**Kick-off: differential for the small front-wheel-drive car**

Our new manual transaxle needs an open differential, complete with the large gear of the final drive. It must share torque equally between the front wheels and let them turn at different speeds in a bend. We will build 100,000 a year.

**What it fits**
- The gearbox's output pinion has 20 teeth, normal module 2 mm, pressure angle 25°, helix 32° left hand, and is 30 mm wide. We will place its shaft to suit your gear.
- The other ratios are fixed, so the final drive must be between 3.9 and 4.0 to 1.
- The housing takes the cups of two 32008 tapered roller bearings (40 x 68 x 19 mm) and preloads them by a shim.
- The drive shafts plug in from both ends through 29 mm bores. Their splines are ISO 4156, 20 teeth, module 1.25, 30°. A snap ring must hold each shaft, yet let it be pulled out.

**Targets**
- Peak torque on the unit: 1,400 N·m in either direction, without yielding.
- Speed up to 1,600 rpm, without gear whine that customers notice.
- Life: 250,000 km.
- Length over the ends: at most 160 mm.
- Mass with bearings: at most 9 kg.
- Oil at -30 to 120 °C. There is no pump; the unit lives on splash.
- Play between the gears that feed the wheels: 0.05 to 0.20 mm, so that they neither clunk nor bind.
- Nothing may work loose, even if one fastening lets go. One stray piece wrecks the gearbox.
- A workshop must be able to change the large gear and keep the rest.
- Cost: 95 euros a unit at full volume, bearings included.

Processes and suppliers are open. Please bring a layout, the reasons for it, and an honest list of what is tight.

The designer's answer:

**1. What 1,400 N·m does inside**

With both wheels pulling, each drive shaft gets 700 N·m. The large gear has a pitch diameter of 186.3 mm (decision 2), so its teeth see 1,400 / 0.0932 = 15.0 kN, and the helix adds 15.0 x tan 32° = 9.4 kN of thrust. The opposed bearings take that thrust both ways. Inside, two bevel pinions carry the torque at a mean radius of 28.5 mm: 1,400 / (2 x 0.0285) = 24.6 kN each. This second force sizes most of the unit.

**2. A ring gear of 79 teeth**

With a 20-tooth pinion the ratio allows 78, 79 or 80 teeth. Only 79 shares no factor with 20, so every tooth meets every other and wear spreads. The ratio is 3.95. The face is 28 mm, 1 mm inside the pinion at each end. At 1,600 rpm the teeth run at 15.6 m/s (π x 0.1863 x 1,600 / 60), so they are shaved after hobbing to keep them quiet.

A plain 28 mm disc under the flange would be simplest. To stay clear of the lower bearing's housing it would push the flange up at least 14 mm, making the unit 159 mm long, and it would add 1.8 kg: 9.6 kg in all. Instead, a 12 mm web carries a rim that reaches up round the flange. The unit is 145 mm long.

**3. One case with windows, and two pinions**

A case in two halves would admit any gear set. A second 9.5 mm flange, from 108 to 156 mm diameter, adds about 0.7 kg. That is within the limit, but it also brings a second casting and another fitted joint, which the cost aim does not favour. One casting with two opposite windows, 74 x 60 mm, passes the 70 mm side gears and the 52 mm pinions.

Four pinions would halve the load on each mesh and lower flank pressure by about 30%. They would also need bores where the windows are, and so bring back the split case. I take two pinions; the thin margin on the flanks stays open.

Aluminium would save mass. But an aluminium pilot shrinks more than the steel gear: 84 mm x 50 K x 11.5e-6 = 0.048 mm between 20 and -30 °C, nearly all of the 0.05 mm interference. Ductile iron keeps pace with steel.

**4. Diameters nested inside the ring gear**

The ratio fixes the outside, and the rest must fit within:
- tooth roots 181 mm, inside of the rim 160 mm;
- flange 156 mm;
- bolt circle 136 mm, whose 23 mm spot faces reach in to 113 mm;
- foot of the barrel 110.5 mm;
- spherical pinion seats 86 mm, which leave 11 mm of wall for the cross shaft.

So the bevel set cannot grow much, and its teeth use the space fully: 10 and 15 teeth, module 4.5 mm, with a 15.5 mm common face. The pinion meets both side gears and its teeth bend both ways, so they are 8.6 mm thick at the pitch cone and the side gear's 5.5 mm.

**5. A gear that comes off, with bolts locked against turning**

Welding the gear on would save eight bolts, but a workshop could not change it. It is shrunk onto an 84 mm pilot and held by eight M10 x 1.25 bolts, tapped into its web. At 80 N·m each bolt clamps with about 80 / (0.2 x 0.010) = 40 kN. With friction of 0.1 the joint slips at 8 x 40 x 0.1 x 68 = 2,180 N·m. The 84 mm bore passes over the 68 mm bearing, so the bearing can stay on.

Each pair of bolts shares a steel lock plate. Two bolts through one plate keep it from turning, and its folded tabs keep the heads from turning.

**6. A cross shaft whose pin cannot leave**

The 16 mm shaft lies in two case bores and is locked by a 6 x 60 mm pin parallel to the main axis. The pin enters from the flange. Above it the hole narrows to 5 mm; below it the ring gear's web shuts the hole. If the press fit let go, the pin could drop 3 mm and would still cross the shaft into both walls.

**7. Oil and play**

Splash enters by the windows and by two helical grooves in each hub bore, 3 mm wide and 0.5 mm deep. Flats on the cross shaft lead it under the pinions to their washers. Flat washers behind the side gears come in thickness grades, which set the play.

**Making, at 100,000 a year**
- Case: ductile iron, sand cast round one core with 1.5° draft, turned from both ends, drilled; seats and journals ground. The pinion seats are cut through the windows.
- Ring gear: 16MnCr5, forged, turned, drilled, tapped, hobbed, shaved, case-hardened; bore and seat ground. The threads are masked to stay soft.
- Side gears and pinions: 16MnCr5, forged with their teeth, flanks finished, case-hardened, bearing faces ground. The flanks need draft to leave the die, which the 25° pressure angle helps to give.
- Cross shaft: 16MnCr5 bar, turned, milled, drilled, case-hardened, ground, nickel plated against galling.
- Bolts: 42CrMo4, headed, thread rolled, hardened to class 12.9.
- Lock plates: S355 strip, stamped.
- Washers: blanked from spring steel (flat), or from DC01, dished and skin-hardened.
- Bought: two 32008 bearing cones, one ISO 2338 pin.

**Assembly**
1. Put a washer on each side gear, pass it through a window and seat its hub.
2. Mesh the pinions and their washers opposite each other in the windows, and roll them a quarter turn.
3. Push in the cross shaft. Measure the play and change the flat washers if needed.
4. Press in the pin from the flange.
5. Warm the ring gear to 130 °C. Its bore grows 0.11 mm and drops over the pilot, lined up by two guide studs.
6. Lay on the lock plates, tighten the bolts crosswise, fold the tabs.
7. Press on the bearing cones by their inner rings.

**Check against the brief**
- Ratio: met, 3.95 (3.9 to 4.0).
- Length: met, 145 mm of 160. Mass: met, 7.8 kg of 9.
- Bearings and drive shafts: met. Journals are 0.035 mm over 40 mm; bores and splines are as given. A cone closes each snap ring, and a chamfer behind the spline lets it out again; the pull that frees it is to be tested.
- Peak torque: to be tested. The flange joint slips only at about 1.5 times the torque. The bevel flanks are the tight spot: an estimated 2,350 MPa against about 2,400 MPa allowed once, only 2% in hand. They need a full load sum before release, and four pinions if it fails. The cross shaft's bending must be worked out too.
- Life: to be tested. Estimated root stress in the side gear at peak torque is 810 MPa, against about 860 MPa for lasting load. The bevel face is 0.38 of the cone distance (15.5 / 40.6), more than the usual 0.30, so load may gather at one end; the flanks need crowning, which isn't in the model yet. Life sums for the ring gear's teeth and the bearings await your load spectrum.
- Whine: to be tested. The ring gear's teeth are not ground after hardening, which saves cost but leaves some distortion; if they whine, they must be ground.
- Temperature: met for the fits, as iron and steel expand nearly alike: 84 mm x 100 K x about 1e-6 = 0.008 mm, under the pilot's least interference of 0.013 mm. Splash oiling: to be tested.
- Play: to be tested on every unit, and set to 0.15 mm by washer grade.
- Nothing loose: met for the pin, shaft, gears and washers, which are trapped; not yet met for the bolts, which are only locked against turning. The tabs wouldn't hold a snapped bolt's head; that takes a keeper, still to be designed. One watch point: if thread friction is low, preload may reach 48 kN and press the lock plate at 360 MPa, just over its 355 MPa yield. The plate must be of stronger steel, or the bolt's head wider; loss of preload then needs a test.
- Changing the gear: met, with new lock plates.
- Cost: not costed; the 95 euros are open until all pieces are quoted. The one-piece case, two pinions, forged teeth and strip washers serve it. Finishing the forged flanks by milling would take an estimated 36 minutes a unit, so the aim depends on a sizing press.

design.py (build123d, millimetres) builds the pieces and their assembly, and ends with product, the parts list, where each made piece names the folder of its shop programs. Its other words: bodies: what moves as one, the first standing still; joins: how the copies of a body hold; joints: a tree, each at 0 in the pose drawn; couples: gears, screws, belts and cables; order: each copy with the way it comes from, and how far; show: about six seconds of the product at work; stands: false if it is held, hung or bolted down; mounted: what a wall, door or bench holds; set: formed after fitting; part_of: the larger machine; yearly: how many are made in a year; spec: the ratings, loads, sizes and flows of such a product; turn: leaves its place by turning; tolerances: datums, sizes and fits that matter, by piece.

FILE: design.py
"""Open differential of a front-wheel-drive transaxle, standing on its lower hub."""
from functools import cache
from math import acos, asin, atan, cos, degrees, hypot, pi, radians, sin, sqrt, tan

from build123d import *


# Case; heights are from the end of the lower hub
LENGTH = 145
CENTRE_Z = 83  # where the cross shaft meets the main axis
HUB_BORE, EDGE = 29, 0.5
OIL_GROOVE_W, OIL_GROOVE_D, OIL_LEAD, OIL_STARTS = 3, 30, 36, (120, 300)  # two helical grooves right through each hub bore
BEARING_BORE, BEARING_W = 40, 19  # seat of a 32008 tapered roller bearing
JOURNAL_D = BEARING_BORE + 0.035
SHOULDER_D, SHOULDER_H = 52, 2
FLANGE_D, FLANGE_TOP = 156, 42.5
FLANGE_Z = 33  # the ring gear's seat
PILOT_D, PILOT_Z, PILOT_FIT = 84, 24, 0.05  # the gear is shrunk on at 130 C, and its web shuts the pin's hole
BARREL_D, DOME_Z = 108, 90
CONE_D, CONE_Z = 80, 117  # turned cone under the upper bearing
BARREL_FLATS = 69
COLLAR_D, COLLAR_SLOPE = 114, 18
LUG_W, LUG_Y, LUG_Z, LUG_TOP, LUG_R, LUG_DRAFT = 29, 54, 40, 51.5, 7, 15
RIB_T, RIB_H, RIB_TIP_H, RIB_ANGLE, RIB_L, RIB_BLEND = 4.5, 22, 2.5, 57, 27, 1.5
RECESS_X, RECESS_Z, RECESS_W, RECESS_MOUTH, RECESS_FLARE, RECESS_DRAFT = 43.5, 99, 12, 20, 5, 6
DENT_W, DENT_L, DENT_SLOPE = 8, 4.5, 25
MOUTH_D = 5
WINDOW_W, WINDOW_H, WINDOW_R = 74, 60, 25
ROOM_R, ROOM_H = 44, 66  # cast room round the gears
SEAT_R = 43  # spherical pinion seats
THRUST_Z, THRUST_D = 31, 48  # side gear seats, from the centre
SOCKET_D, SOCKET_Z = 35, 39  # counterbores for the side gears' hubs
DRAFT, CAST_R, BLEND_R = 1.5, 3, 2

# Ring gear and its fastening
RING_TEETH, RING_MODULE, RING_PRESSURE, RING_BACKLASH = 79, 2, 25, 0.15
HELIX = 32  # right hand
RING_TOP, RIM_D, RIM_EDGE = 45, 160, 1
RING_W, WEB_Z, RIM_R = 28, 21, 1.2  # the rim stands out on both sides of the web
BOLTS, BOLT_CIRCLE, BOLT_HOLE = 8, 136, 11
BOSS_D, BOSS_TOP, SPOT_D = 22, 43.5, 23
BOLT_D, BOLT_PITCH, BOLT_L, THREAD_L = 10, 1.25, 25, 19  # class 12.9
HEAD_AF, HEAD_D, HEAD_H, HEAD_EDGE, CROWN_D, DIMPLE_D, DIMPLE_H = 17, 19, 6.5, 1, 16, 6, 0.5
FACE_D, FACE_H, NECK_R = 16.8, 0.8, 0.4  # bearing face, chamfer and radius under the head
PLATE_T, PLATE_HOLE, PLATE_END_R, PLATE_BACK, WAIST_Y, WAIST_L = 1, 10.6, 9, 9.5, 2.5, 16
CARRIER_W, NICK = 11, 0.5  # the plate is cut from its strip between two nicks in the waist
TAB_W, TAB_L, TAB_R = 6, 4.7, 0.8

# Bevel set; distances are from the common apex
PINION_TEETH, SIDE_TEETH, MODULE, PRESSURE, BACKLASH = 10, 15, 4.5, 25, 0.04
PINION_ADDENDUM, SIDE_ADDENDUM, ROOT_CLEARANCE, ROOT_ROUND, FLANK_DRAFT = 6, 2.6, 1, 1.8, 3.5
WASHER_T, END_PLAY = 1, 0.02
PINION_D, PINION_TOE = 52, 22
SIDE_D, SIDE_TOE, SIDE_FRONT, SIDE_END = 70, 13, 18, 38
SPLINE_TEETH, SPLINE_MODULE, SPLINE_PRESSURE = 20, 1.25, 30  # ISO 4156 INT 20z x 1.25m x 30P x 5H, for the drive shafts
SPLINE_MINOR, SPLINE_MAJOR, SPLINE_SPACE = 24, 26.9, 2.02  # the space is broached at the top of its class, as hardening closes it
LEAD_IN_D, LEAD_IN_L = 28, 3.5  # a 30 degree cone closes the drive shaft's snap ring
SPLINE_EDGE = 1.5  # the ring catches behind this 45 degree chamfer and is pulled out over it
SHAFT_BORE, SHAFT_FLATS = 16, 13
SHAFT_L, FLAT_L, SHAFT_EDGE, CROSS_HOLE = 107, 84, 1, 6.2
SHAFT_PLAY, HUB_PLAY = 0.05, 0.04  # off the cross shaft, whose nickel takes up 0.01 of it, and off the side gears' hubs
WASHER_BORE, DISH_BORE, DISH_D, HUB_R = 36, 16.4, 34, 0.6
PIN_D, PIN_X, PIN_TOP = 6, -47, 96
PIN_L, PIN_EDGE = 60, 0.6  # it goes in from the flange, and lies shut in between the lip and the ring gear

# Bought bearing cone; heights are from its large end; the lower one is the same
ROLLERS, ROLLER_L, ROLLER_D, ROLLER_SMALL_D, ROLLER_TILT = 24, 11.5, 5.7, 5, 18
ROLLER_R, ROLLER_Z = 29.3, 4.3  # middle of a roller's large end
SMALL_RIB_D, LARGE_RIB_D, CAGE_BORE, CAGE_D, CAGE_T = 47.4, 56, 48.4, 66, 1

RING_PITCH_D = RING_TEETH * RING_MODULE / cos(radians(HELIX))
RING_D = RING_PITCH_D + 2 * RING_MODULE
RING_Z = RING_TOP - RING_W
BOLT_AT = [(BOLT_CIRCLE / 2 * cos(a), BOLT_CIRCLE / 2 * sin(a)) for a in (2 * pi * (k + 0.5) / BOLTS for k in range(BOLTS))]
PLATE_Y, PLATE_X = BOLT_AT[0]
CONE_DISTANCE = MODULE * hypot(PINION_TEETH, SIDE_TEETH) / 2
BACK_R = SEAT_R - WASHER_T - END_PLAY
SIDE_BACK = THRUST_Z - WASHER_T - END_PLAY
SHAFT_D, SIDE_HUB_D = SHAFT_BORE - SHAFT_PLAY, SOCKET_D - HUB_PLAY
TAB_AT = HEAD_D / 2 - TAB_R  # the tabs' bends begin outside the bolt's bearing face
END_FOLD = 90 + degrees(atan(TAB_R / TAB_L) + asin((TAB_AT - HEAD_AF / 2) / hypot(TAB_R, TAB_L)))  # until the tip meets the flat
UP = (Align.CENTER, Align.CENTER, Align.MIN)
SLOPE = tan(radians(DRAFT))
WINDOW_FACE = Plane((0, BARREL_FLATS / 2, CONE_Z), z_dir=(0, 1, SLOPE))


def polar(r, angle):
    return r * cos(angle), r * sin(angle)


def corners(sketch, *points):
    """The sketch's corners at these places."""
    return [sketch.vertices().sort_by_distance((x, y, 0))[0] for x, y in points]


def case_scoop():
    """What is left out beside the barrel on one window side: down to a sloping collar with a lug."""
    with BuildPart() as lug:
        with BuildSketch(Plane.XY.offset(LUG_Z)):
            RectangleRounded(LUG_W, 2 * LUG_Y, LUG_R)
        extrude(amount=LUG_TOP - LUG_Z, taper=LUG_DRAFT)
        fillet(lug.edges().group_by(Axis.Z)[-1], BLEND_R)
    with BuildPart() as scoop:
        with BuildSketch(Plane.XZ):
            rise = COLLAR_D / 2 * tan(radians(COLLAR_SLOPE))
            Polygon((0, FLANGE_TOP + rise), (COLLAR_D, FLANGE_TOP - rise), (COLLAR_D, LENGTH), (0, LENGTH), align=None)
        revolve(axis=Axis.Z)
        split(bisect_by=WINDOW_FACE)
        add(lug, mode=Mode.SUBTRACT)
        collar = scoop.faces().filter_by(GeomType.CONE).sort_by(SortBy.AREA)[-1]
        fillet([e for e in collar.edges() if abs(e.center().X) < LUG_W and BARREL_FLATS / 2 + BLEND_R < e.center().Y < LUG_Y], BLEND_R)
        flat = scoop.faces().filter_by(GeomType.PLANE).sort_by(SortBy.AREA)[-1]
        fillet([e for e in flat.edges() if e.center().Z < CENTRE_Z and abs(e.center().X) < FLANGE_D], BLEND_R)
    return scoop.part


def case_barrel():
    """The domed barrel, flattened on both window sides."""
    scoop = case_scoop()
    with BuildPart() as barrel:
        with BuildSketch(Plane.XZ) as section:
            foot, toe, shoulder = BARREL_D / 2 + (DOME_Z - FLANGE_TOP) * SLOPE, COLLAR_D / 2 + CAST_R, LENGTH - BEARING_W
            with BuildLine():
                wall = Polyline((0, FLANGE_Z), (toe, FLANGE_Z), (toe, FLANGE_TOP), (foot, FLANGE_TOP), (BARREL_D / 2, DOME_Z))
                TangentArc(wall @ 1, (CONE_D / 2, CONE_Z), tangent=wall % 1)
                Polyline((CONE_D / 2, CONE_Z), (SHOULDER_D / 2, shoulder - SHOULDER_H), (SHOULDER_D / 2, shoulder), (0, shoulder), (0, FLANGE_Z))
            make_face()
            fillet(corners(section, (foot, FLANGE_TOP)), CAST_R)
        revolve(axis=Axis.Z)
        add([scoop, scoop.mirror(Plane.XZ)], mode=Mode.SUBTRACT)
    return barrel.part


def case_rib():
    """A rib from one corner of the barrel out to the flange's edge."""
    corner = Vector(sqrt(BARREL_D**2 - BARREL_FLATS**2) / 2, BARREL_FLATS / 2, FLANGE_TOP)
    along = Vector(*polar(1, radians(RIB_ANGLE)))
    across = along.cross(Vector(0, 0, 1))
    with BuildPart() as rib:
        with BuildSketch(Plane(corner, x_dir=along, z_dir=across)):
            with BuildLine():
                Polyline((0, RIB_H), (-RIB_T, RIB_H), (-RIB_T, 0), (RIB_L, 0), (RIB_L, RIB_TIP_H))
                TangentArc((RIB_L, RIB_TIP_H), (0, RIB_H), tangent=(-1, 0.1))
            make_face()
        extrude(amount=RIB_T, both=True)
        with BuildSketch(Plane(corner, x_dir=across, z_dir=-along)) as section:
            Trapezoid(RIB_T, RIB_H, 90 - DRAFT, align=(Align.CENTER, Align.MIN))
            Rectangle(2 * RIB_T, RIB_T, align=(Align.CENTER, Align.MAX))
            fillet(corners(section, (-RIB_T / 2, 0), (RIB_T / 2, 0)), BLEND_R)
        extrude(amount=RIB_L, both=True, mode=Mode.INTERSECT)
        Cylinder(FLANGE_D / 2, LENGTH, align=UP, mode=Mode.INTERSECT)
    return rib.part


@cache
def case_body():
    """The outside of the casting, without its journals and bosses."""
    with BuildPart() as recesses:
        with BuildSketch(Plane.XY.offset(RECESS_Z)) as floor:
            half = [(RECESS_X, RECESS_W / 2), (RECESS_X + RECESS_FLARE, RECESS_MOUTH / 2), (FLANGE_D / 2, RECESS_MOUTH / 2)]
            Polygon(*[(x, -y) for x, y in half], *half[::-1], align=None)
            fillet(floor.vertices(), CAST_R)
        extrude(amount=LENGTH - RECESS_Z, taper=-RECESS_DRAFT)
        mirror(about=Plane.YZ)
        with BuildSketch(Plane((PIN_X - MOUTH_D / 2, 0, RECESS_Z), x_dir=(0, 1, 0), z_dir=(-tan(radians(DENT_SLOPE)), 0, 1))):
            Trapezoid(DENT_W, DENT_L, 90 - DENT_SLOPE, rotation=180, align=(Align.CENTER, Align.MAX))
        extrude(amount=DENT_L, taper=-DENT_SLOPE)
    barrel, rib = case_barrel(), case_rib()
    with BuildPart() as body:
        # Lower hub, pilot and flange
        with BuildSketch(Plane.XZ) as section:
            hub, pilot = SHOULDER_D / 2, (PILOT_D + PILOT_FIT) / 2
            root = (hub + EDGE, PILOT_Z)
            Polygon((0, BEARING_W), (hub, BEARING_W), root, (pilot, PILOT_Z), (pilot, FLANGE_Z),
                    (FLANGE_D / 2, FLANGE_Z), (FLANGE_D / 2, FLANGE_TOP), (0, FLANGE_TOP), align=None)
            fillet(corners(section, root), CAST_R)
            chamfer(corners(section, (pilot, PILOT_Z)), 2 * EDGE)
        revolve(axis=Axis.Z)
        add(barrel)
        add([rib, rib.mirror(Plane.YZ), rib.mirror(Plane.XZ), rib.rotate(Axis.Z, 180)])
        upright = body.edges(Select.NEW).filter_by(lambda e: e.bounding_box().size.Z > RIB_H / 2)
        fillet(upright, RIB_BLEND)
        add(recesses, mode=Mode.SUBTRACT)
    return body.part


@cache
def case_room(stock=0):
    """The room for the gears, with its windows, round the apex; its four seats have stock left on them."""
    with BuildPart() as pads:
        with BuildSketch(Plane.XZ) as pad:
            root, back = (THRUST_D / 2 + 1, ROOM_H / 2 + 0.1), ROOM_H / 2 + 1
            Polygon((0, THRUST_Z - stock), (THRUST_D / 2 - stock / 2, THRUST_Z - stock), root, (ROOM_R, root[1]), (ROOM_R, back), (0, back), align=None)
            fillet(corners(pad, root), BLEND_R)
            mirror(about=Plane.XZ)
        revolve(axis=Axis.Z)
    with BuildPart() as room:
        Sphere(ROOM_R)
        Box(WINDOW_W, 2 * ROOM_R, ROOM_H, mode=Mode.INTERSECT)
        with BuildSketch(Plane.XZ):
            RectangleRounded(WINDOW_W, WINDOW_H, WINDOW_R)
        extrude(amount=BARREL_FLATS / 2 + CAST_R, both=True)
        add(pads, mode=Mode.SUBTRACT)
        # The pinion seats are dishes in the two flat walls
        with BuildSketch(Plane.XZ):
            Circle(SEAT_R - stock)
            with Locations((WINDOW_W / 2, 0)):
                Rectangle(SEAT_R, SEAT_R, align=Align.MIN, mode=Mode.INTERSECT)
            mirror(about=Plane.YZ)
        revolve(axis=Axis.X)
    return room.part


def oil_grooves(length):
    """Two right-hand grooves, in half turns, that run from the origin up a hub bore so long, and out at both its ends."""
    with BuildPart() as groove:
        with BuildSketch(Plane.XZ):
            with Locations((OIL_GROOVE_D / 2, 0)):
                Rectangle(OIL_GROOVE_D - HUB_BORE, OIL_GROOVE_W, align=(Align.MAX, Align.CENTER))
        with BuildLine():
            Helix(OIL_LEAD, OIL_LEAD / 2, OIL_GROOVE_D / 2)
        sweep(is_frenet=True)
    return [Pos(Z=z) * Rot(Z=start) * groove.part for z in range(-OIL_GROOVE_W, length, OIL_LEAD // 2) for start in OIL_STARTS]


def make_case():
    grooves = oil_grooves(CENTRE_Z - SOCKET_Z) + [Pos(Z=LENGTH) * Rot(X=180) * groove for groove in oil_grooves(LENGTH - CENTRE_Z - SOCKET_Z)]
    with BuildPart() as case:
        add(case_body())
        with Locations((0, 0, CENTRE_Z)):
            add(case_room(), mode=Mode.SUBTRACT)
        # Journals, hub bores, the side gears' counterbores, the cross bore and the oil grooves
        with Locations((0, 0, 0), (0, 0, LENGTH - BEARING_W)):
            Cylinder(JOURNAL_D / 2, BEARING_W, align=UP)
        Hole(HUB_BORE / 2)
        ends = case.edges().group_by(Axis.Z)
        chamfer(ends[0] + ends[-1], EDGE)
        with Locations((0, 0, CENTRE_Z)):
            Cylinder(SOCKET_D / 2, 2 * SOCKET_Z, mode=Mode.SUBTRACT)
            Cylinder(SHAFT_BORE / 2, FLANGE_D, rotation=(0, 90, 0), mode=Mode.SUBTRACT)
        add(grooves, mode=Mode.SUBTRACT)
        # Spot-faced bolt bosses
        with BuildSketch(Plane.XY.offset(FLANGE_TOP)):
            with Locations(*BOLT_AT):
                Circle(BOSS_D / 2)
            Circle(FLANGE_D / 2, mode=Mode.INTERSECT)
        extrude(amount=BOSS_TOP - FLANGE_TOP)
        with Locations(*[(x, y, BOSS_TOP) for x, y in BOLT_AT]):
            Cylinder(SPOT_D / 2, RIB_H, align=UP, mode=Mode.SUBTRACT)
            Hole(BOLT_HOLE / 2)
        # Pin hole, and its narrow mouth
        with Locations((PIN_X, 0, PIN_TOP)):
            Cylinder(PIN_D / 2, PIN_TOP, align=(Align.CENTER, Align.CENTER, Align.MAX), mode=Mode.SUBTRACT)
            Hole(MOUTH_D / 2)
    return case.part


def make_ring_gear():
    pressure = atan(tan(radians(RING_PRESSURE)) / cos(radians(HELIX)))
    pitch_r, tip_r = RING_PITCH_D / 2, RING_D / 2
    root_r = pitch_r - 1.25 * RING_MODULE

    def half_tooth(r):
        roll = acos(pitch_r * cos(pressure) / r)
        return pi / 2 / RING_TEETH - RING_BACKLASH / RING_PITCH_D + tan(pressure) - pressure - tan(roll) + roll

    # The hob rounds the roots, which are drawn sharp
    with BuildSketch(Plane.XY.offset(RING_Z)) as teeth:
        with BuildLine():
            for k in range(RING_TEETH):
                at, step = 2 * pi * (k + 0.5) / RING_TEETH, 2 * pi / RING_TEETH
                up, down = ([polar(r, at + side * half_tooth(r)) for r in (root_r, pitch_r, tip_r)] for side in (-1, 1))
                ThreePointArc(up)
                RadiusArc(up[2], down[2], -tip_r)
                ThreePointArc(down)
                RadiusArc(down[0], polar(root_r, at + step - half_tooth(root_r)), -root_r)
        make_face()
    twist = degrees(RING_W * tan(radians(HELIX)) / pitch_r)
    with BuildPart() as ring:
        add(Solid.extrude_linear_with_rotation(teeth.sketch.face(), (0, 0, RING_Z), (0, 0, RING_W), twist))
        with BuildSketch(Plane.XZ) as inside:
            Polygon((0, RING_Z), *ring_inside(), (0, RING_TOP), align=None)
            fillet(corners(inside, (RIM_D / 2, FLANGE_Z), (RIM_D / 2, WEB_Z)), RIM_R)
        revolve(axis=Axis.Z, mode=Mode.SUBTRACT)
        with Locations(*[(x, y, FLANGE_Z) for x, y in BOLT_AT]):
            Hole(BOLT_D / 2)  # M10 x 1.25
    return ring.part


def ring_inside():
    """The turned inside of the ring gear as (radius, height), from below."""
    rim, bore, edge = RIM_D / 2, PILOT_D / 2, 2 * EDGE
    return [(rim + RIM_EDGE, RING_Z), (rim, RING_Z + RIM_EDGE), (rim, WEB_Z), (bore + edge, WEB_Z), (bore, WEB_Z + edge),
            (bore, FLANGE_Z - edge), (bore + edge, FLANGE_Z), (rim, FLANGE_Z), (rim, RING_TOP - RIM_EDGE), (rim + RIM_EDGE, RING_TOP)]


def bevel_cones(teeth):
    """Half angles of the root, pitch and tip cones of the bevel gear with so many teeth."""
    own, other = (PINION_ADDENDUM, SIDE_ADDENDUM)[:: 1 if teeth == PINION_TEETH else -1]
    pitch = asin(teeth * MODULE / 2 / CONE_DISTANCE)
    return pitch - atan((other + ROOT_CLEARANCE) / CONE_DISTANCE), pitch, pitch + atan(own / CONE_DISTANCE)


def bevel_flank(teeth, share):
    """A ray from the apex along the spherical involute flank of the gap on the x axis; share is 0 at the flank's foot, and 1 just past its tip."""
    root, pitch, tip = bevel_cones(teeth)
    base = asin(sin(pitch) * cos(radians(PRESSURE)))
    shift = (PINION_ADDENDUM - SIDE_ADDENDUM) * tan(radians(PRESSURE)) * (1 if teeth == PINION_TEETH else -1)
    half_gap = (pi * MODULE / 2 - shift + BACKLASH / 2) / (teeth * MODULE)
    involute = lambda cone: acos(cos(cone) / cos(base)) / sin(base) - acos(tan(base) / tan(cone))
    # The flank begins above the root's round, and where it has draft enough to leave the die
    foot = max(root + ROOT_ROUND / CONE_DISTANCE, acos(cos(base) * cos(asin(sin(radians(FLANK_DRAFT)) / sin(base)))))
    cone = foot + (tip + 0.01 - foot) * share
    return Vector(*polar(sin(cone), half_gap + involute(cone) - involute(pitch)), cos(cone))


def bevel_gaps(teeth, stock=0):
    """The tooth gaps of a straight bevel gear, with stock left on the flanks but not in the roots."""
    root, pitch, _ = bevel_cones(teeth)
    rays = [bevel_flank(teeth, k / 5).rotate(Axis.Y, -degrees(pitch)) for k in range(6)]
    points = [(CONE_DISTANCE * ray.X / ray.Z, CONE_DISTANCE * ray.Y / ray.Z - stock * part) for ray, part in zip(rays, (0, 0.2, 0.6, 1, 1, 1))]
    with BuildSketch() as section:
        with BuildLine():
            flank = Spline(points)
            Spline(points[0], (CONE_DISTANCE * tan(root - pitch), 0), tangents=[-(flank % 0), (0, -1)], tangent_scalars=[1, 1.3])
            Polyline(points[-1], (2 * MODULE, points[-1][1] + 1), (2 * MODULE, 0))
            mirror(about=Plane.XZ)
        make_face()
    with BuildPart() as gap:
        loft([Rot(Y=degrees(pitch)) * Pos(Z=CONE_DISTANCE * f) * scale(section.sketch, f, about=(0, 0, 0), mode=Mode.PRIVATE) for f in (0.4, 1.4)], ruled=True)
    return [gap.part.rotate(Axis.Z, 360 * k / teeth) for k in range(teeth)]


def make_pinion():
    tip = bevel_cones(PINION_TEETH)[2]
    with BuildPart() as pinion:
        with BuildSketch(Plane.XZ):
            bore, r = SHAFT_BORE / 2, PINION_D / 2
            Polygon((bore + EDGE, PINION_TOE), (PINION_TOE * tan(tip), PINION_TOE), (r, r / tan(tip)), (r, SEAT_R), (bore, SEAT_R), (bore, PINION_TOE + EDGE), align=None)
            Circle(BACK_R, mode=Mode.INTERSECT)
        revolve(axis=Axis.Z)
        add(bevel_gaps(PINION_TEETH), mode=Mode.SUBTRACT)
    return pinion.part


def spline_flanks(steps):
    """Points along each involute flank of the drive shaft spline, in order round the bore."""
    pitch_d, pressure = SPLINE_TEETH * SPLINE_MODULE, radians(SPLINE_PRESSURE)

    def half_space(r):
        roll = acos(pitch_d / 2 * cos(pressure) / r)
        return SPLINE_SPACE / pitch_d + tan(pressure) - pressure - tan(roll) + roll

    inner = SPLINE_MINOR / 2 - 0.1
    radii = [inner + (SPLINE_MAJOR / 2 - inner) * k / steps for k in range(steps + 1)]
    return [[polar(r, 2 * pi * k / SPLINE_TEETH - way * half_space(r)) for r in radii[::way]] for k in range(SPLINE_TEETH) for way in (1, -1)]


def make_side_gear():
    root, _, tip = bevel_cones(SIDE_TEETH)
    with BuildPart() as gear:
        with BuildSketch(Plane.XZ) as section:
            bore, hub, r = SPLINE_MINOR / 2, SIDE_HUB_D / 2, SIDE_D / 2
            Polygon((bore, SIDE_FRONT + SPLINE_EDGE), (bore + SPLINE_EDGE, SIDE_FRONT), (SIDE_FRONT * tan(root) - 1, SIDE_FRONT), (SIDE_TOE * tan(tip), SIDE_TOE),
                    (r, r / tan(tip)), (r, SIDE_BACK), (bore, SIDE_BACK), align=None)
            Circle(BACK_R, mode=Mode.INTERSECT)
            Polygon((bore, SIDE_BACK), (hub, SIDE_BACK), (hub, SIDE_END - EDGE), (hub - EDGE, SIDE_END), (LEAD_IN_D / 2, SIDE_END), (bore, SIDE_END - LEAD_IN_L), align=None)
            fillet(corners(section, (hub, SIDE_BACK)), HUB_R)
        revolve(axis=Axis.Z)
        add(bevel_gaps(SIDE_TEETH), mode=Mode.SUBTRACT)
        with BuildSketch():
            with BuildLine():
                flanks = spline_flanks(2)
                for before, flank in zip(flanks[-1:] + flanks, flanks):
                    Line(before[-1], flank[0])
                    ThreePointArc(flank)
            make_face()
        extrude(amount=SIDE_END, mode=Mode.SUBTRACT)
    return gear.part


def make_side_washer():
    with BuildPart() as washer:
        with BuildSketch():
            Circle(THRUST_D / 2)
            Circle(WASHER_BORE / 2, mode=Mode.SUBTRACT)
        extrude(amount=WASHER_T)
    return washer.part


def make_pinion_washer():
    with BuildPart() as washer:
        with BuildSketch(Plane.XZ):
            Circle(SEAT_R)
            Circle(SEAT_R - WASHER_T, mode=Mode.SUBTRACT)
            with Locations((DISH_BORE / 2, 0)):
                Rectangle((DISH_D - DISH_BORE) / 2, SEAT_R, align=Align.MIN, mode=Mode.INTERSECT)
        revolve(axis=Axis.Z)
    return washer.part

def make_cross_shaft():
    with BuildPart() as shaft:
        Cylinder(SHAFT_D / 2, SHAFT_L, rotation=(0, 90, 0))
        chamfer(shaft.edges().filter_by(GeomType.CIRCLE), SHAFT_EDGE)
        # Two flats lead oil under the pinions and out to their washers
        with Locations(Pos(Z=SHAFT_FLATS / 2), Rot(X=180) * Pos(Z=SHAFT_FLATS / 2)):
            Box(FLAT_L, SHAFT_BORE, SHAFT_BORE, align=UP, mode=Mode.SUBTRACT)
        with Locations((PIN_X, 0, 0)):
            Hole(CROSS_HOLE / 2)
    return shaft.part


def make_retaining_pin():
    with BuildPart() as pin:
        Cylinder(PIN_D / 2, PIN_L, align=UP)
        chamfer(pin.edges().filter_by(GeomType.CIRCLE), PIN_EDGE)
    return pin.part


def bolt_profile():
    """The bolt as (radius, height) from its tip, before the hexagon is trimmed."""
    r, head = BOLT_D / 2, HEAD_D / 2
    return [(0, -BOLT_L), (r - 1, -BOLT_L), (r, 1 - BOLT_L), (r, 0), (FACE_D / 2, 0), (head, FACE_H), (head, HEAD_H - HEAD_EDGE),
            (CROWN_D / 2, HEAD_H), (DIMPLE_D / 2, HEAD_H), (DIMPLE_D / 2 - 0.3, HEAD_H - DIMPLE_H), (0, HEAD_H - DIMPLE_H)]


def make_bolt():
    with BuildPart() as bolt:
        with BuildSketch(Plane.XZ) as section:
            Polygon(*bolt_profile(), align=None)
            fillet(corners(section, (BOLT_D / 2, 0)), NECK_R)
        revolve(axis=Axis.Z)
        with BuildSketch():
            RegularPolygon(HEAD_AF / 2, 6, major_radius=False)
        extrude(amount=BOLT_L, both=True, mode=Mode.INTERSECT)
    return bolt.part


def plate_corners(tab=0):
    """Half of a lock plate's outline, as (x, y) or (x, y, radius), with flat tabs so long; its holes lie on the x axis."""
    x, w, relief, tip = PLATE_X, TAB_W / 2, TAB_AT - 0.7, TAB_AT + tab
    return [(x - w - 3.5, PLATE_BACK, 2), (x - w - 1.5, relief, 0.5), (x - w, relief, 0.5), (x - w, tip), (x + w, tip), (x + w, relief, 0.5),
            (x + w + 3.5, w + 3.5, 3), (x + relief, w, 0.5), (x + tip, w), (x + tip, -w), (x + relief, -w, 0.5), (x + 3.5, -PLATE_END_R - 2, 7),
            (WAIST_L / 2, NICK - WAIST_Y, 2), (CARRIER_W / 2 + NICK, NICK - WAIST_Y, 0.5), (CARRIER_W / 2, -WAIST_Y)]


def make_lock_plate(end_fold=END_FOLD, back_fold=90):
    with BuildPart() as plate:
        with BuildSketch() as flat:
            half = plate_corners()
            Polygon((0, PLATE_BACK), *[p[:2] for p in half], (0, -WAIST_Y), align=None)
            for x, y, radius in (p for p in half if len(p) == 3):
                fillet(corners(flat, (x, y)), radius)
            with Locations((PLATE_X, 0)):
                Circle(PLATE_HOLE / 2, mode=Mode.SUBTRACT)
        extrude(amount=PLATE_T, dir=(0, 0, 1))
        # At each bolt one tab is folded against a flat and one against a corner
        for way, fold in ((Vector(1, 0, 0), end_fold), (Vector(0, 1, 0), back_fold)):
            with BuildSketch(Plane((PLATE_X, 0, 0), x_dir=way, z_dir=way.cross(Vector(0, 0, 1)))):
                with BuildLine():
                    bend = JernArc((TAB_AT, PLATE_T / 2), (1, 0), TAB_R + PLATE_T / 2, fold)
                    PolarLine(bend @ 1, TAB_L, fold)
                trace(line_width=PLATE_T)
            extrude(amount=TAB_W / 2, both=True)
        mirror(about=Plane.YZ)
    return plate.part


def on_roller(across, along):
    """A point of the bearing's section, from the middle of a roller's large end."""
    tilt = radians(ROLLER_TILT)
    return ROLLER_R + across * cos(tilt) - along * sin(tilt), ROLLER_Z + across * sin(tilt) + along * cos(tilt)


def make_bearing_ring():
    with BuildPart() as ring:
        with BuildSketch(Plane.XZ) as section:
            bore, play = BEARING_BORE / 2, 0.03
            small_end = on_roller(-ROLLER_SMALL_D / 2 - play, ROLLER_L + play)
            Polygon((bore, 0), (LARGE_RIB_D / 2, 0), on_roller(-1.4, -play), on_roller(-ROLLER_D / 2 - play, -play), small_end,
                    (SMALL_RIB_D / 2, small_end[1] + 0.2), (SMALL_RIB_D / 2, BEARING_W), (bore, BEARING_W), align=None)
            chamfer(corners(section, (bore, 0)), 1)
            chamfer(corners(section, (bore, BEARING_W), (SMALL_RIB_D / 2, BEARING_W)), 0.4)
        revolve(axis=Axis.Z)
    return ring.part


def make_bearing_rollers():
    # The rollers and their cage are drawn as one
    with BuildPart() as rollers:
        with BuildSketch(Plane.XZ) as cage:
            outer, inner = on_roller(1.6, ROLLER_L + 2), on_roller(1.6 - CAGE_T, ROLLER_L + 1.3)
            lip = on_roller(2.3, -0.3)
            Polygon(on_roller(2.3 - CAGE_T, -1.3), (CAGE_D / 2, lip[1] - 1), (CAGE_D / 2, lip[1]), lip, outer,
                    (CAGE_BORE / 2, outer[1]), (CAGE_BORE / 2, inner[1]), inner, align=None)
            fillet(corners(cage, outer), 1.5)
        revolve(axis=Axis.Z)
        with BuildPart(mode=Mode.PRIVATE) as roller:
            with Locations(Pos(ROLLER_R, 0, ROLLER_Z) * Rot(Y=-ROLLER_TILT)):
                Cone(ROLLER_D / 2, ROLLER_SMALL_D / 2, ROLLER_L, align=UP)
            chamfer(roller.edges().filter_by(GeomType.CIRCLE), 0.4)
        with PolarLocations(0, ROLLERS, 180 / ROLLERS):
            add(roller.part)
    return rollers.part


if __name__ == "__main__":
    bolt, plate, side_gear, pinion = make_bolt(), make_lock_plate(), make_side_gear(), make_pinion()
    side_washer, pinion_washer, bearing_ring, rollers = make_side_washer(), make_pinion_washer(), make_bearing_ring(), make_bearing_rollers()
    apex = Pos(Z=CENTRE_Z)
    sides = [apex, apex * Rot(X=180)]
    pinions = [apex * Rot(Y=90) * Rot(Z=180 / PINION_TEETH), apex * Rot(Y=-90)]
    bearings = [Pos(Z=LENGTH - BEARING_W), Pos(Z=BEARING_W) * Rot(X=180)]
    plates = [Rot(Z=720 * k / BOLTS) * Pos(0, PLATE_Y, BOSS_TOP) for k in range(BOLTS // 2)]
    assembly = Compound(children=[
        Location() * make_case(),  # Case-1
        Location() * make_ring_gear(),  # Ring gear-1
        *[place * plate for place in plates],  # Lock plate
        *[place * Pos(x, 0, PLATE_T) * Rot(Z=90) * bolt for place in plates for x in (PLATE_X, -PLATE_X)],  # Ring gear bolt
        *[place * side_gear for place in sides],  # Side gear
        *[place * Pos(Z=THRUST_Z - WASHER_T) * side_washer for place in sides],  # Side gear washer
        *[place * pinion for place in pinions],  # Pinion
        *[place * pinion_washer for place in pinions],  # Pinion washer
        apex * make_cross_shaft(),  # Cross shaft-1
        Pos(PIN_X, 0, PIN_TOP - PIN_L) * make_retaining_pin(),  # Retaining pin-1
        *[place * bearing_ring for place in bearings],  # Bearing inner ring
        *[place * rollers for place in bearings],  # Bearing rollers
    ])

GEAR_STEEL = "case-hardening steel 16MnCr5"
BEARING = "tapered roller bearing cone 32008"
APEX, RATIO = [0, 0, CENTRE_Z], SIDE_TEETH / PINION_TEETH
PEAK_NM = 1400
THREAD = {"d": BOLT_D, "pitch": BOLT_PITCH}

product = {
    "name": "Transaxle differential with helical ring gear",
    "yearly": 100000,
    "part_of": "car transaxle",
    "pieces": {
        "Case": {"folder": "case", "material": "ductile iron", "finish": "#4b4c4d oiled"},
        "Ring gear": {"folder": "ring_gear", "material": GEAR_STEEL, "finish": "#5c5d63 phosphate",
                      "threads": [{"male": False, **THREAD, "from": [x, y, FLANGE_Z], "to": [x, y, WEB_Z]} for x, y in BOLT_AT]},
        "Ring gear bolt": {"folder": "bolt", "material": "alloy steel 42CrMo4", "finish": "blackened steel",
                           "threads": [{"male": True, **THREAD, "from": [0, 0, THREAD_L - BOLT_L], "to": [0, 0, -BOLT_L]}]},
        "Lock plate": {"folder": "lock_plate", "material": "structural steel S355", "finish": "steel", "set": True},
        "Side gear": {"folder": "side_gear", "material": GEAR_STEEL, "finish": "blackened steel"},
        "Pinion": {"folder": "pinion", "material": GEAR_STEEL, "finish": "blackened steel"},
        "Side gear washer": {"folder": "side_washer", "material": "spring steel", "finish": "steel"},
        "Pinion washer": {"folder": "pinion_washer", "material": "steel DC01", "finish": "steel"},
        "Cross shaft": {"folder": "cross_shaft", "material": GEAR_STEEL, "finish": "nickel"},
        "Retaining pin": {"bought": f"ISO2338 {PIN_D}x{PIN_L}"},
        "Bearing inner ring": {"bought": BEARING, "material": "bearing steel 100Cr6", "finish": "polished steel"},
        "Bearing rollers": {"bought": BEARING, "material": "bearing steel 100Cr6", "finish": "steel"},
    },
    # The four washers float between gear and seat, and are counted with the case
    "bodies": {
        "bearings": ["Bearing rollers-1", "Bearing rollers-2"],
        "case": ["Case-1", "Ring gear-1", "Cross shaft-1", "Retaining pin-1", *[f"Lock plate-{k + 1}" for k in range(BOLTS // 2)],
                 *[f"Ring gear bolt-{k + 1}" for k in range(BOLTS)], *[f"{name}-{k}" for name in ("Bearing inner ring", "Side gear washer", "Pinion washer") for k in (1, 2)]],
        "upper side gear": ["Side gear-1"], "lower side gear": ["Side gear-2"], "right pinion": ["Pinion-1"], "left pinion": ["Pinion-2"],
    },
    "joins": [["Ring gear-1", "Case-1", "press"], ["Retaining pin-1", "Case-1", "press"],
              ["Bearing inner ring-1", "Case-1", "press"], ["Bearing inner ring-2", "Case-1", "press"]],
    "joints": [
        {"name": "drive", "type": "hinge", "on": "bearings", "moves": "case", "at": APEX, "axis": [0, 0, 1]},
        {"name": "upper output", "type": "hinge", "on": "case", "moves": "upper side gear", "at": APEX, "axis": [0, 0, 1]},
        {"name": "lower output", "type": "hinge", "on": "case", "moves": "lower side gear", "at": APEX, "axis": [0, 0, 1]},
        {"name": "right spin", "type": "hinge", "on": "case", "moves": "right pinion", "at": APEX, "axis": [1, 0, 0]},
        {"name": "left spin", "type": "hinge", "on": "case", "moves": "left pinion", "at": APEX, "axis": [-1, 0, 0]},
    ],
    "couples": [
        {"follows": "right spin", "drive": "upper output", "ratio": -RATIO, "between": ["Pinion-1", "Side gear-1"]},
        {"follows": "left spin", "drive": "upper output", "ratio": -RATIO, "between": ["Pinion-2", "Side gear-1"]},
        {"follows": "lower output", "drive": "right spin", "ratio": 1 / RATIO, "between": ["Side gear-2", "Pinion-1"]},
    ],
    "order": [
        {"put": ["Case-1"]},
        *[step for k, way in ((2, 1), (1, -1)) for step in (
            {"group": f"side {k}", "steps": [{"put": [f"Side gear-{k}"]}, {"put": [f"Side gear washer-{k}"], "from": [0, 0, -way], "travel": 15}]},
            {"put": [f"@side {k}"], "path": [[0, 0, way * 12], [0, -120, 0]]})],
        # The pinions are meshed opposite each other in the windows and rolled in together, and the side gears turn with them; two steps here
        *[step for k, way in ((1, 1), (2, -1)) for step in (
            {"group": f"pinion {k}", "steps": [{"put": [f"Pinion-{k}"]}, {"put": [f"Pinion washer-{k}"], "from": [way, 0, 0], "travel": 15}]},
            {"put": [f"@pinion {k}"], "turn": {"at": APEX, "axis": [0, 0, 1], "angle": 90}, "path": [[0, way * 70, 0]]})],
        {"put": ["Cross shaft-1"], "from": [-1, 0, 0], "travel": 140},
        # The backlash is measured now and set to 0.15 by the grade of the side gear washers; only the middle grade is drawn
        {"put": ["Retaining pin-1"], "from": [0, 0, -1], "travel": 100},
        # Two guide studs in its threads line the warm gear up with the flange's holes
        {"put": ["Ring gear-1"], "from": [0, 0, -1], "travel": 50},
        {"put": [f"Lock plate-{k + 1}" for k in range(BOLTS // 2)], "from": [0, 0, 1], "travel": 105},
        # The flange is degreased, the bolts are screwed in crosswise to 80 N m, and only then are the tabs folded
        {"put": [f"Ring gear bolt-{k + 1}" for k in range(BOLTS)], "from": [0, 0, 1], "travel": 130},
        {"put": ["Bearing inner ring-1", "Bearing rollers-1"], "from": [0, 0, 1], "travel": 25},
        {"put": ["Bearing inner ring-2", "Bearing rollers-2"], "from": [0, 0, -1], "travel": 25},
    ],
    "show": [{"move": {"drive": 360}, "seconds": 2, "steady": True},
             {"move": {"drive": 720, "upper output": 180}, "seconds": 2.5, "steady": True},
             {"move": {"upper output": 540}, "seconds": 2, "steady": True}],
    "spec": {"size": [RING_D, RING_D, LENGTH], "grams": 7800, "use": "vehicle", "celsius": [-30, 120], "rpm": 1600,
             "loads": [{"joint": "drive", "newton_metres": PEAK_NM}, *[{"joint": f"{side} output", "newton_metres": PEAK_NM / 2} for side in ("upper", "lower")]],
             # The engine drives the ring gear; this is the turn of one output against the other with the case held
             "work": [{"drive": "upper output", "by": "motor", "out": "lower output", "travel": 360}]},
    "tolerances": {
        # Journals, hub bores, counterbores, side gear seats, pilot and cross bore
        # The two pinion seats are one sphere, within 0.02 of its radius and centred on the cross bore within 0.02, Ra 0.8
        "Case": {"datums": [[BOLT_CIRCLE / 2, 0, FLANGE_Z], [PILOT_D / 2, 0, PILOT_Z + 4]],
                 "features": [*[{"at": [JOURNAL_D / 2, 0, z], "size": "h5", "position": 0.02} for z in (BEARING_W / 2, LENGTH - BEARING_W / 2)],
                              *[{"at": [0, 0, z], "d": HUB_BORE, "size": "H8", "position": 0.05} for z in (BEARING_W, LENGTH - BEARING_W)],
                              *[{"at": [SOCKET_D / 2, 0, CENTRE_Z + way * (SIDE_END - 2)], "size": "H7", "position": 0.04} for way in (1, -1)],
                              *[{"at": [THRUST_D / 2 - 3, 0, CENTRE_Z + way * THRUST_Z], "place": 0.04} for way in (1, -1)],
                              {"at": [PILOT_D / 2, 0, PILOT_Z + 4], "size": "h5"},
                              *[{"at": [way * PIN_X, SHAFT_BORE / 2, CENTRE_Z], "size": "H7", "position": 0.04} for way in (1, -1)]]},
        # The teeth are shaved to ISO 1328 grade 6; after hardening they hold grade 7, and run out 0.04 at most to the bore
        "Ring gear": {"datums": [[RIM_D / 2 - 5, 0, FLANGE_Z], [PILOT_D / 2, 0, PILOT_Z]],
                      "features": [{"at": [PILOT_D / 2, 0, PILOT_Z], "size": "H6"}, {"at": [0, 0, PILOT_Z], "d": RING_D, "position": 0.04}]},
        "Side gear": {"datums": [[THRUST_D / 2 - 3, 0, SIDE_BACK]], "features": [{"at": [SIDE_HUB_D / 2, 0, SIDE_END - 2], "size": "h6"}]},
        "Pinion": {"features": [{"at": [SHAFT_BORE / 2, 0, PINION_TOE + 4], "size": "H6"}]},
        "Cross shaft": {"features": [{"at": [0, SHAFT_D / 2, 0], "size": "h5", "ra": 0.4}]},
    },
    # It hangs in the gearbox's two bearing cups
    "stands": False,
    "mounted": ["Bearing rollers-1", "Bearing rollers-2"],
}
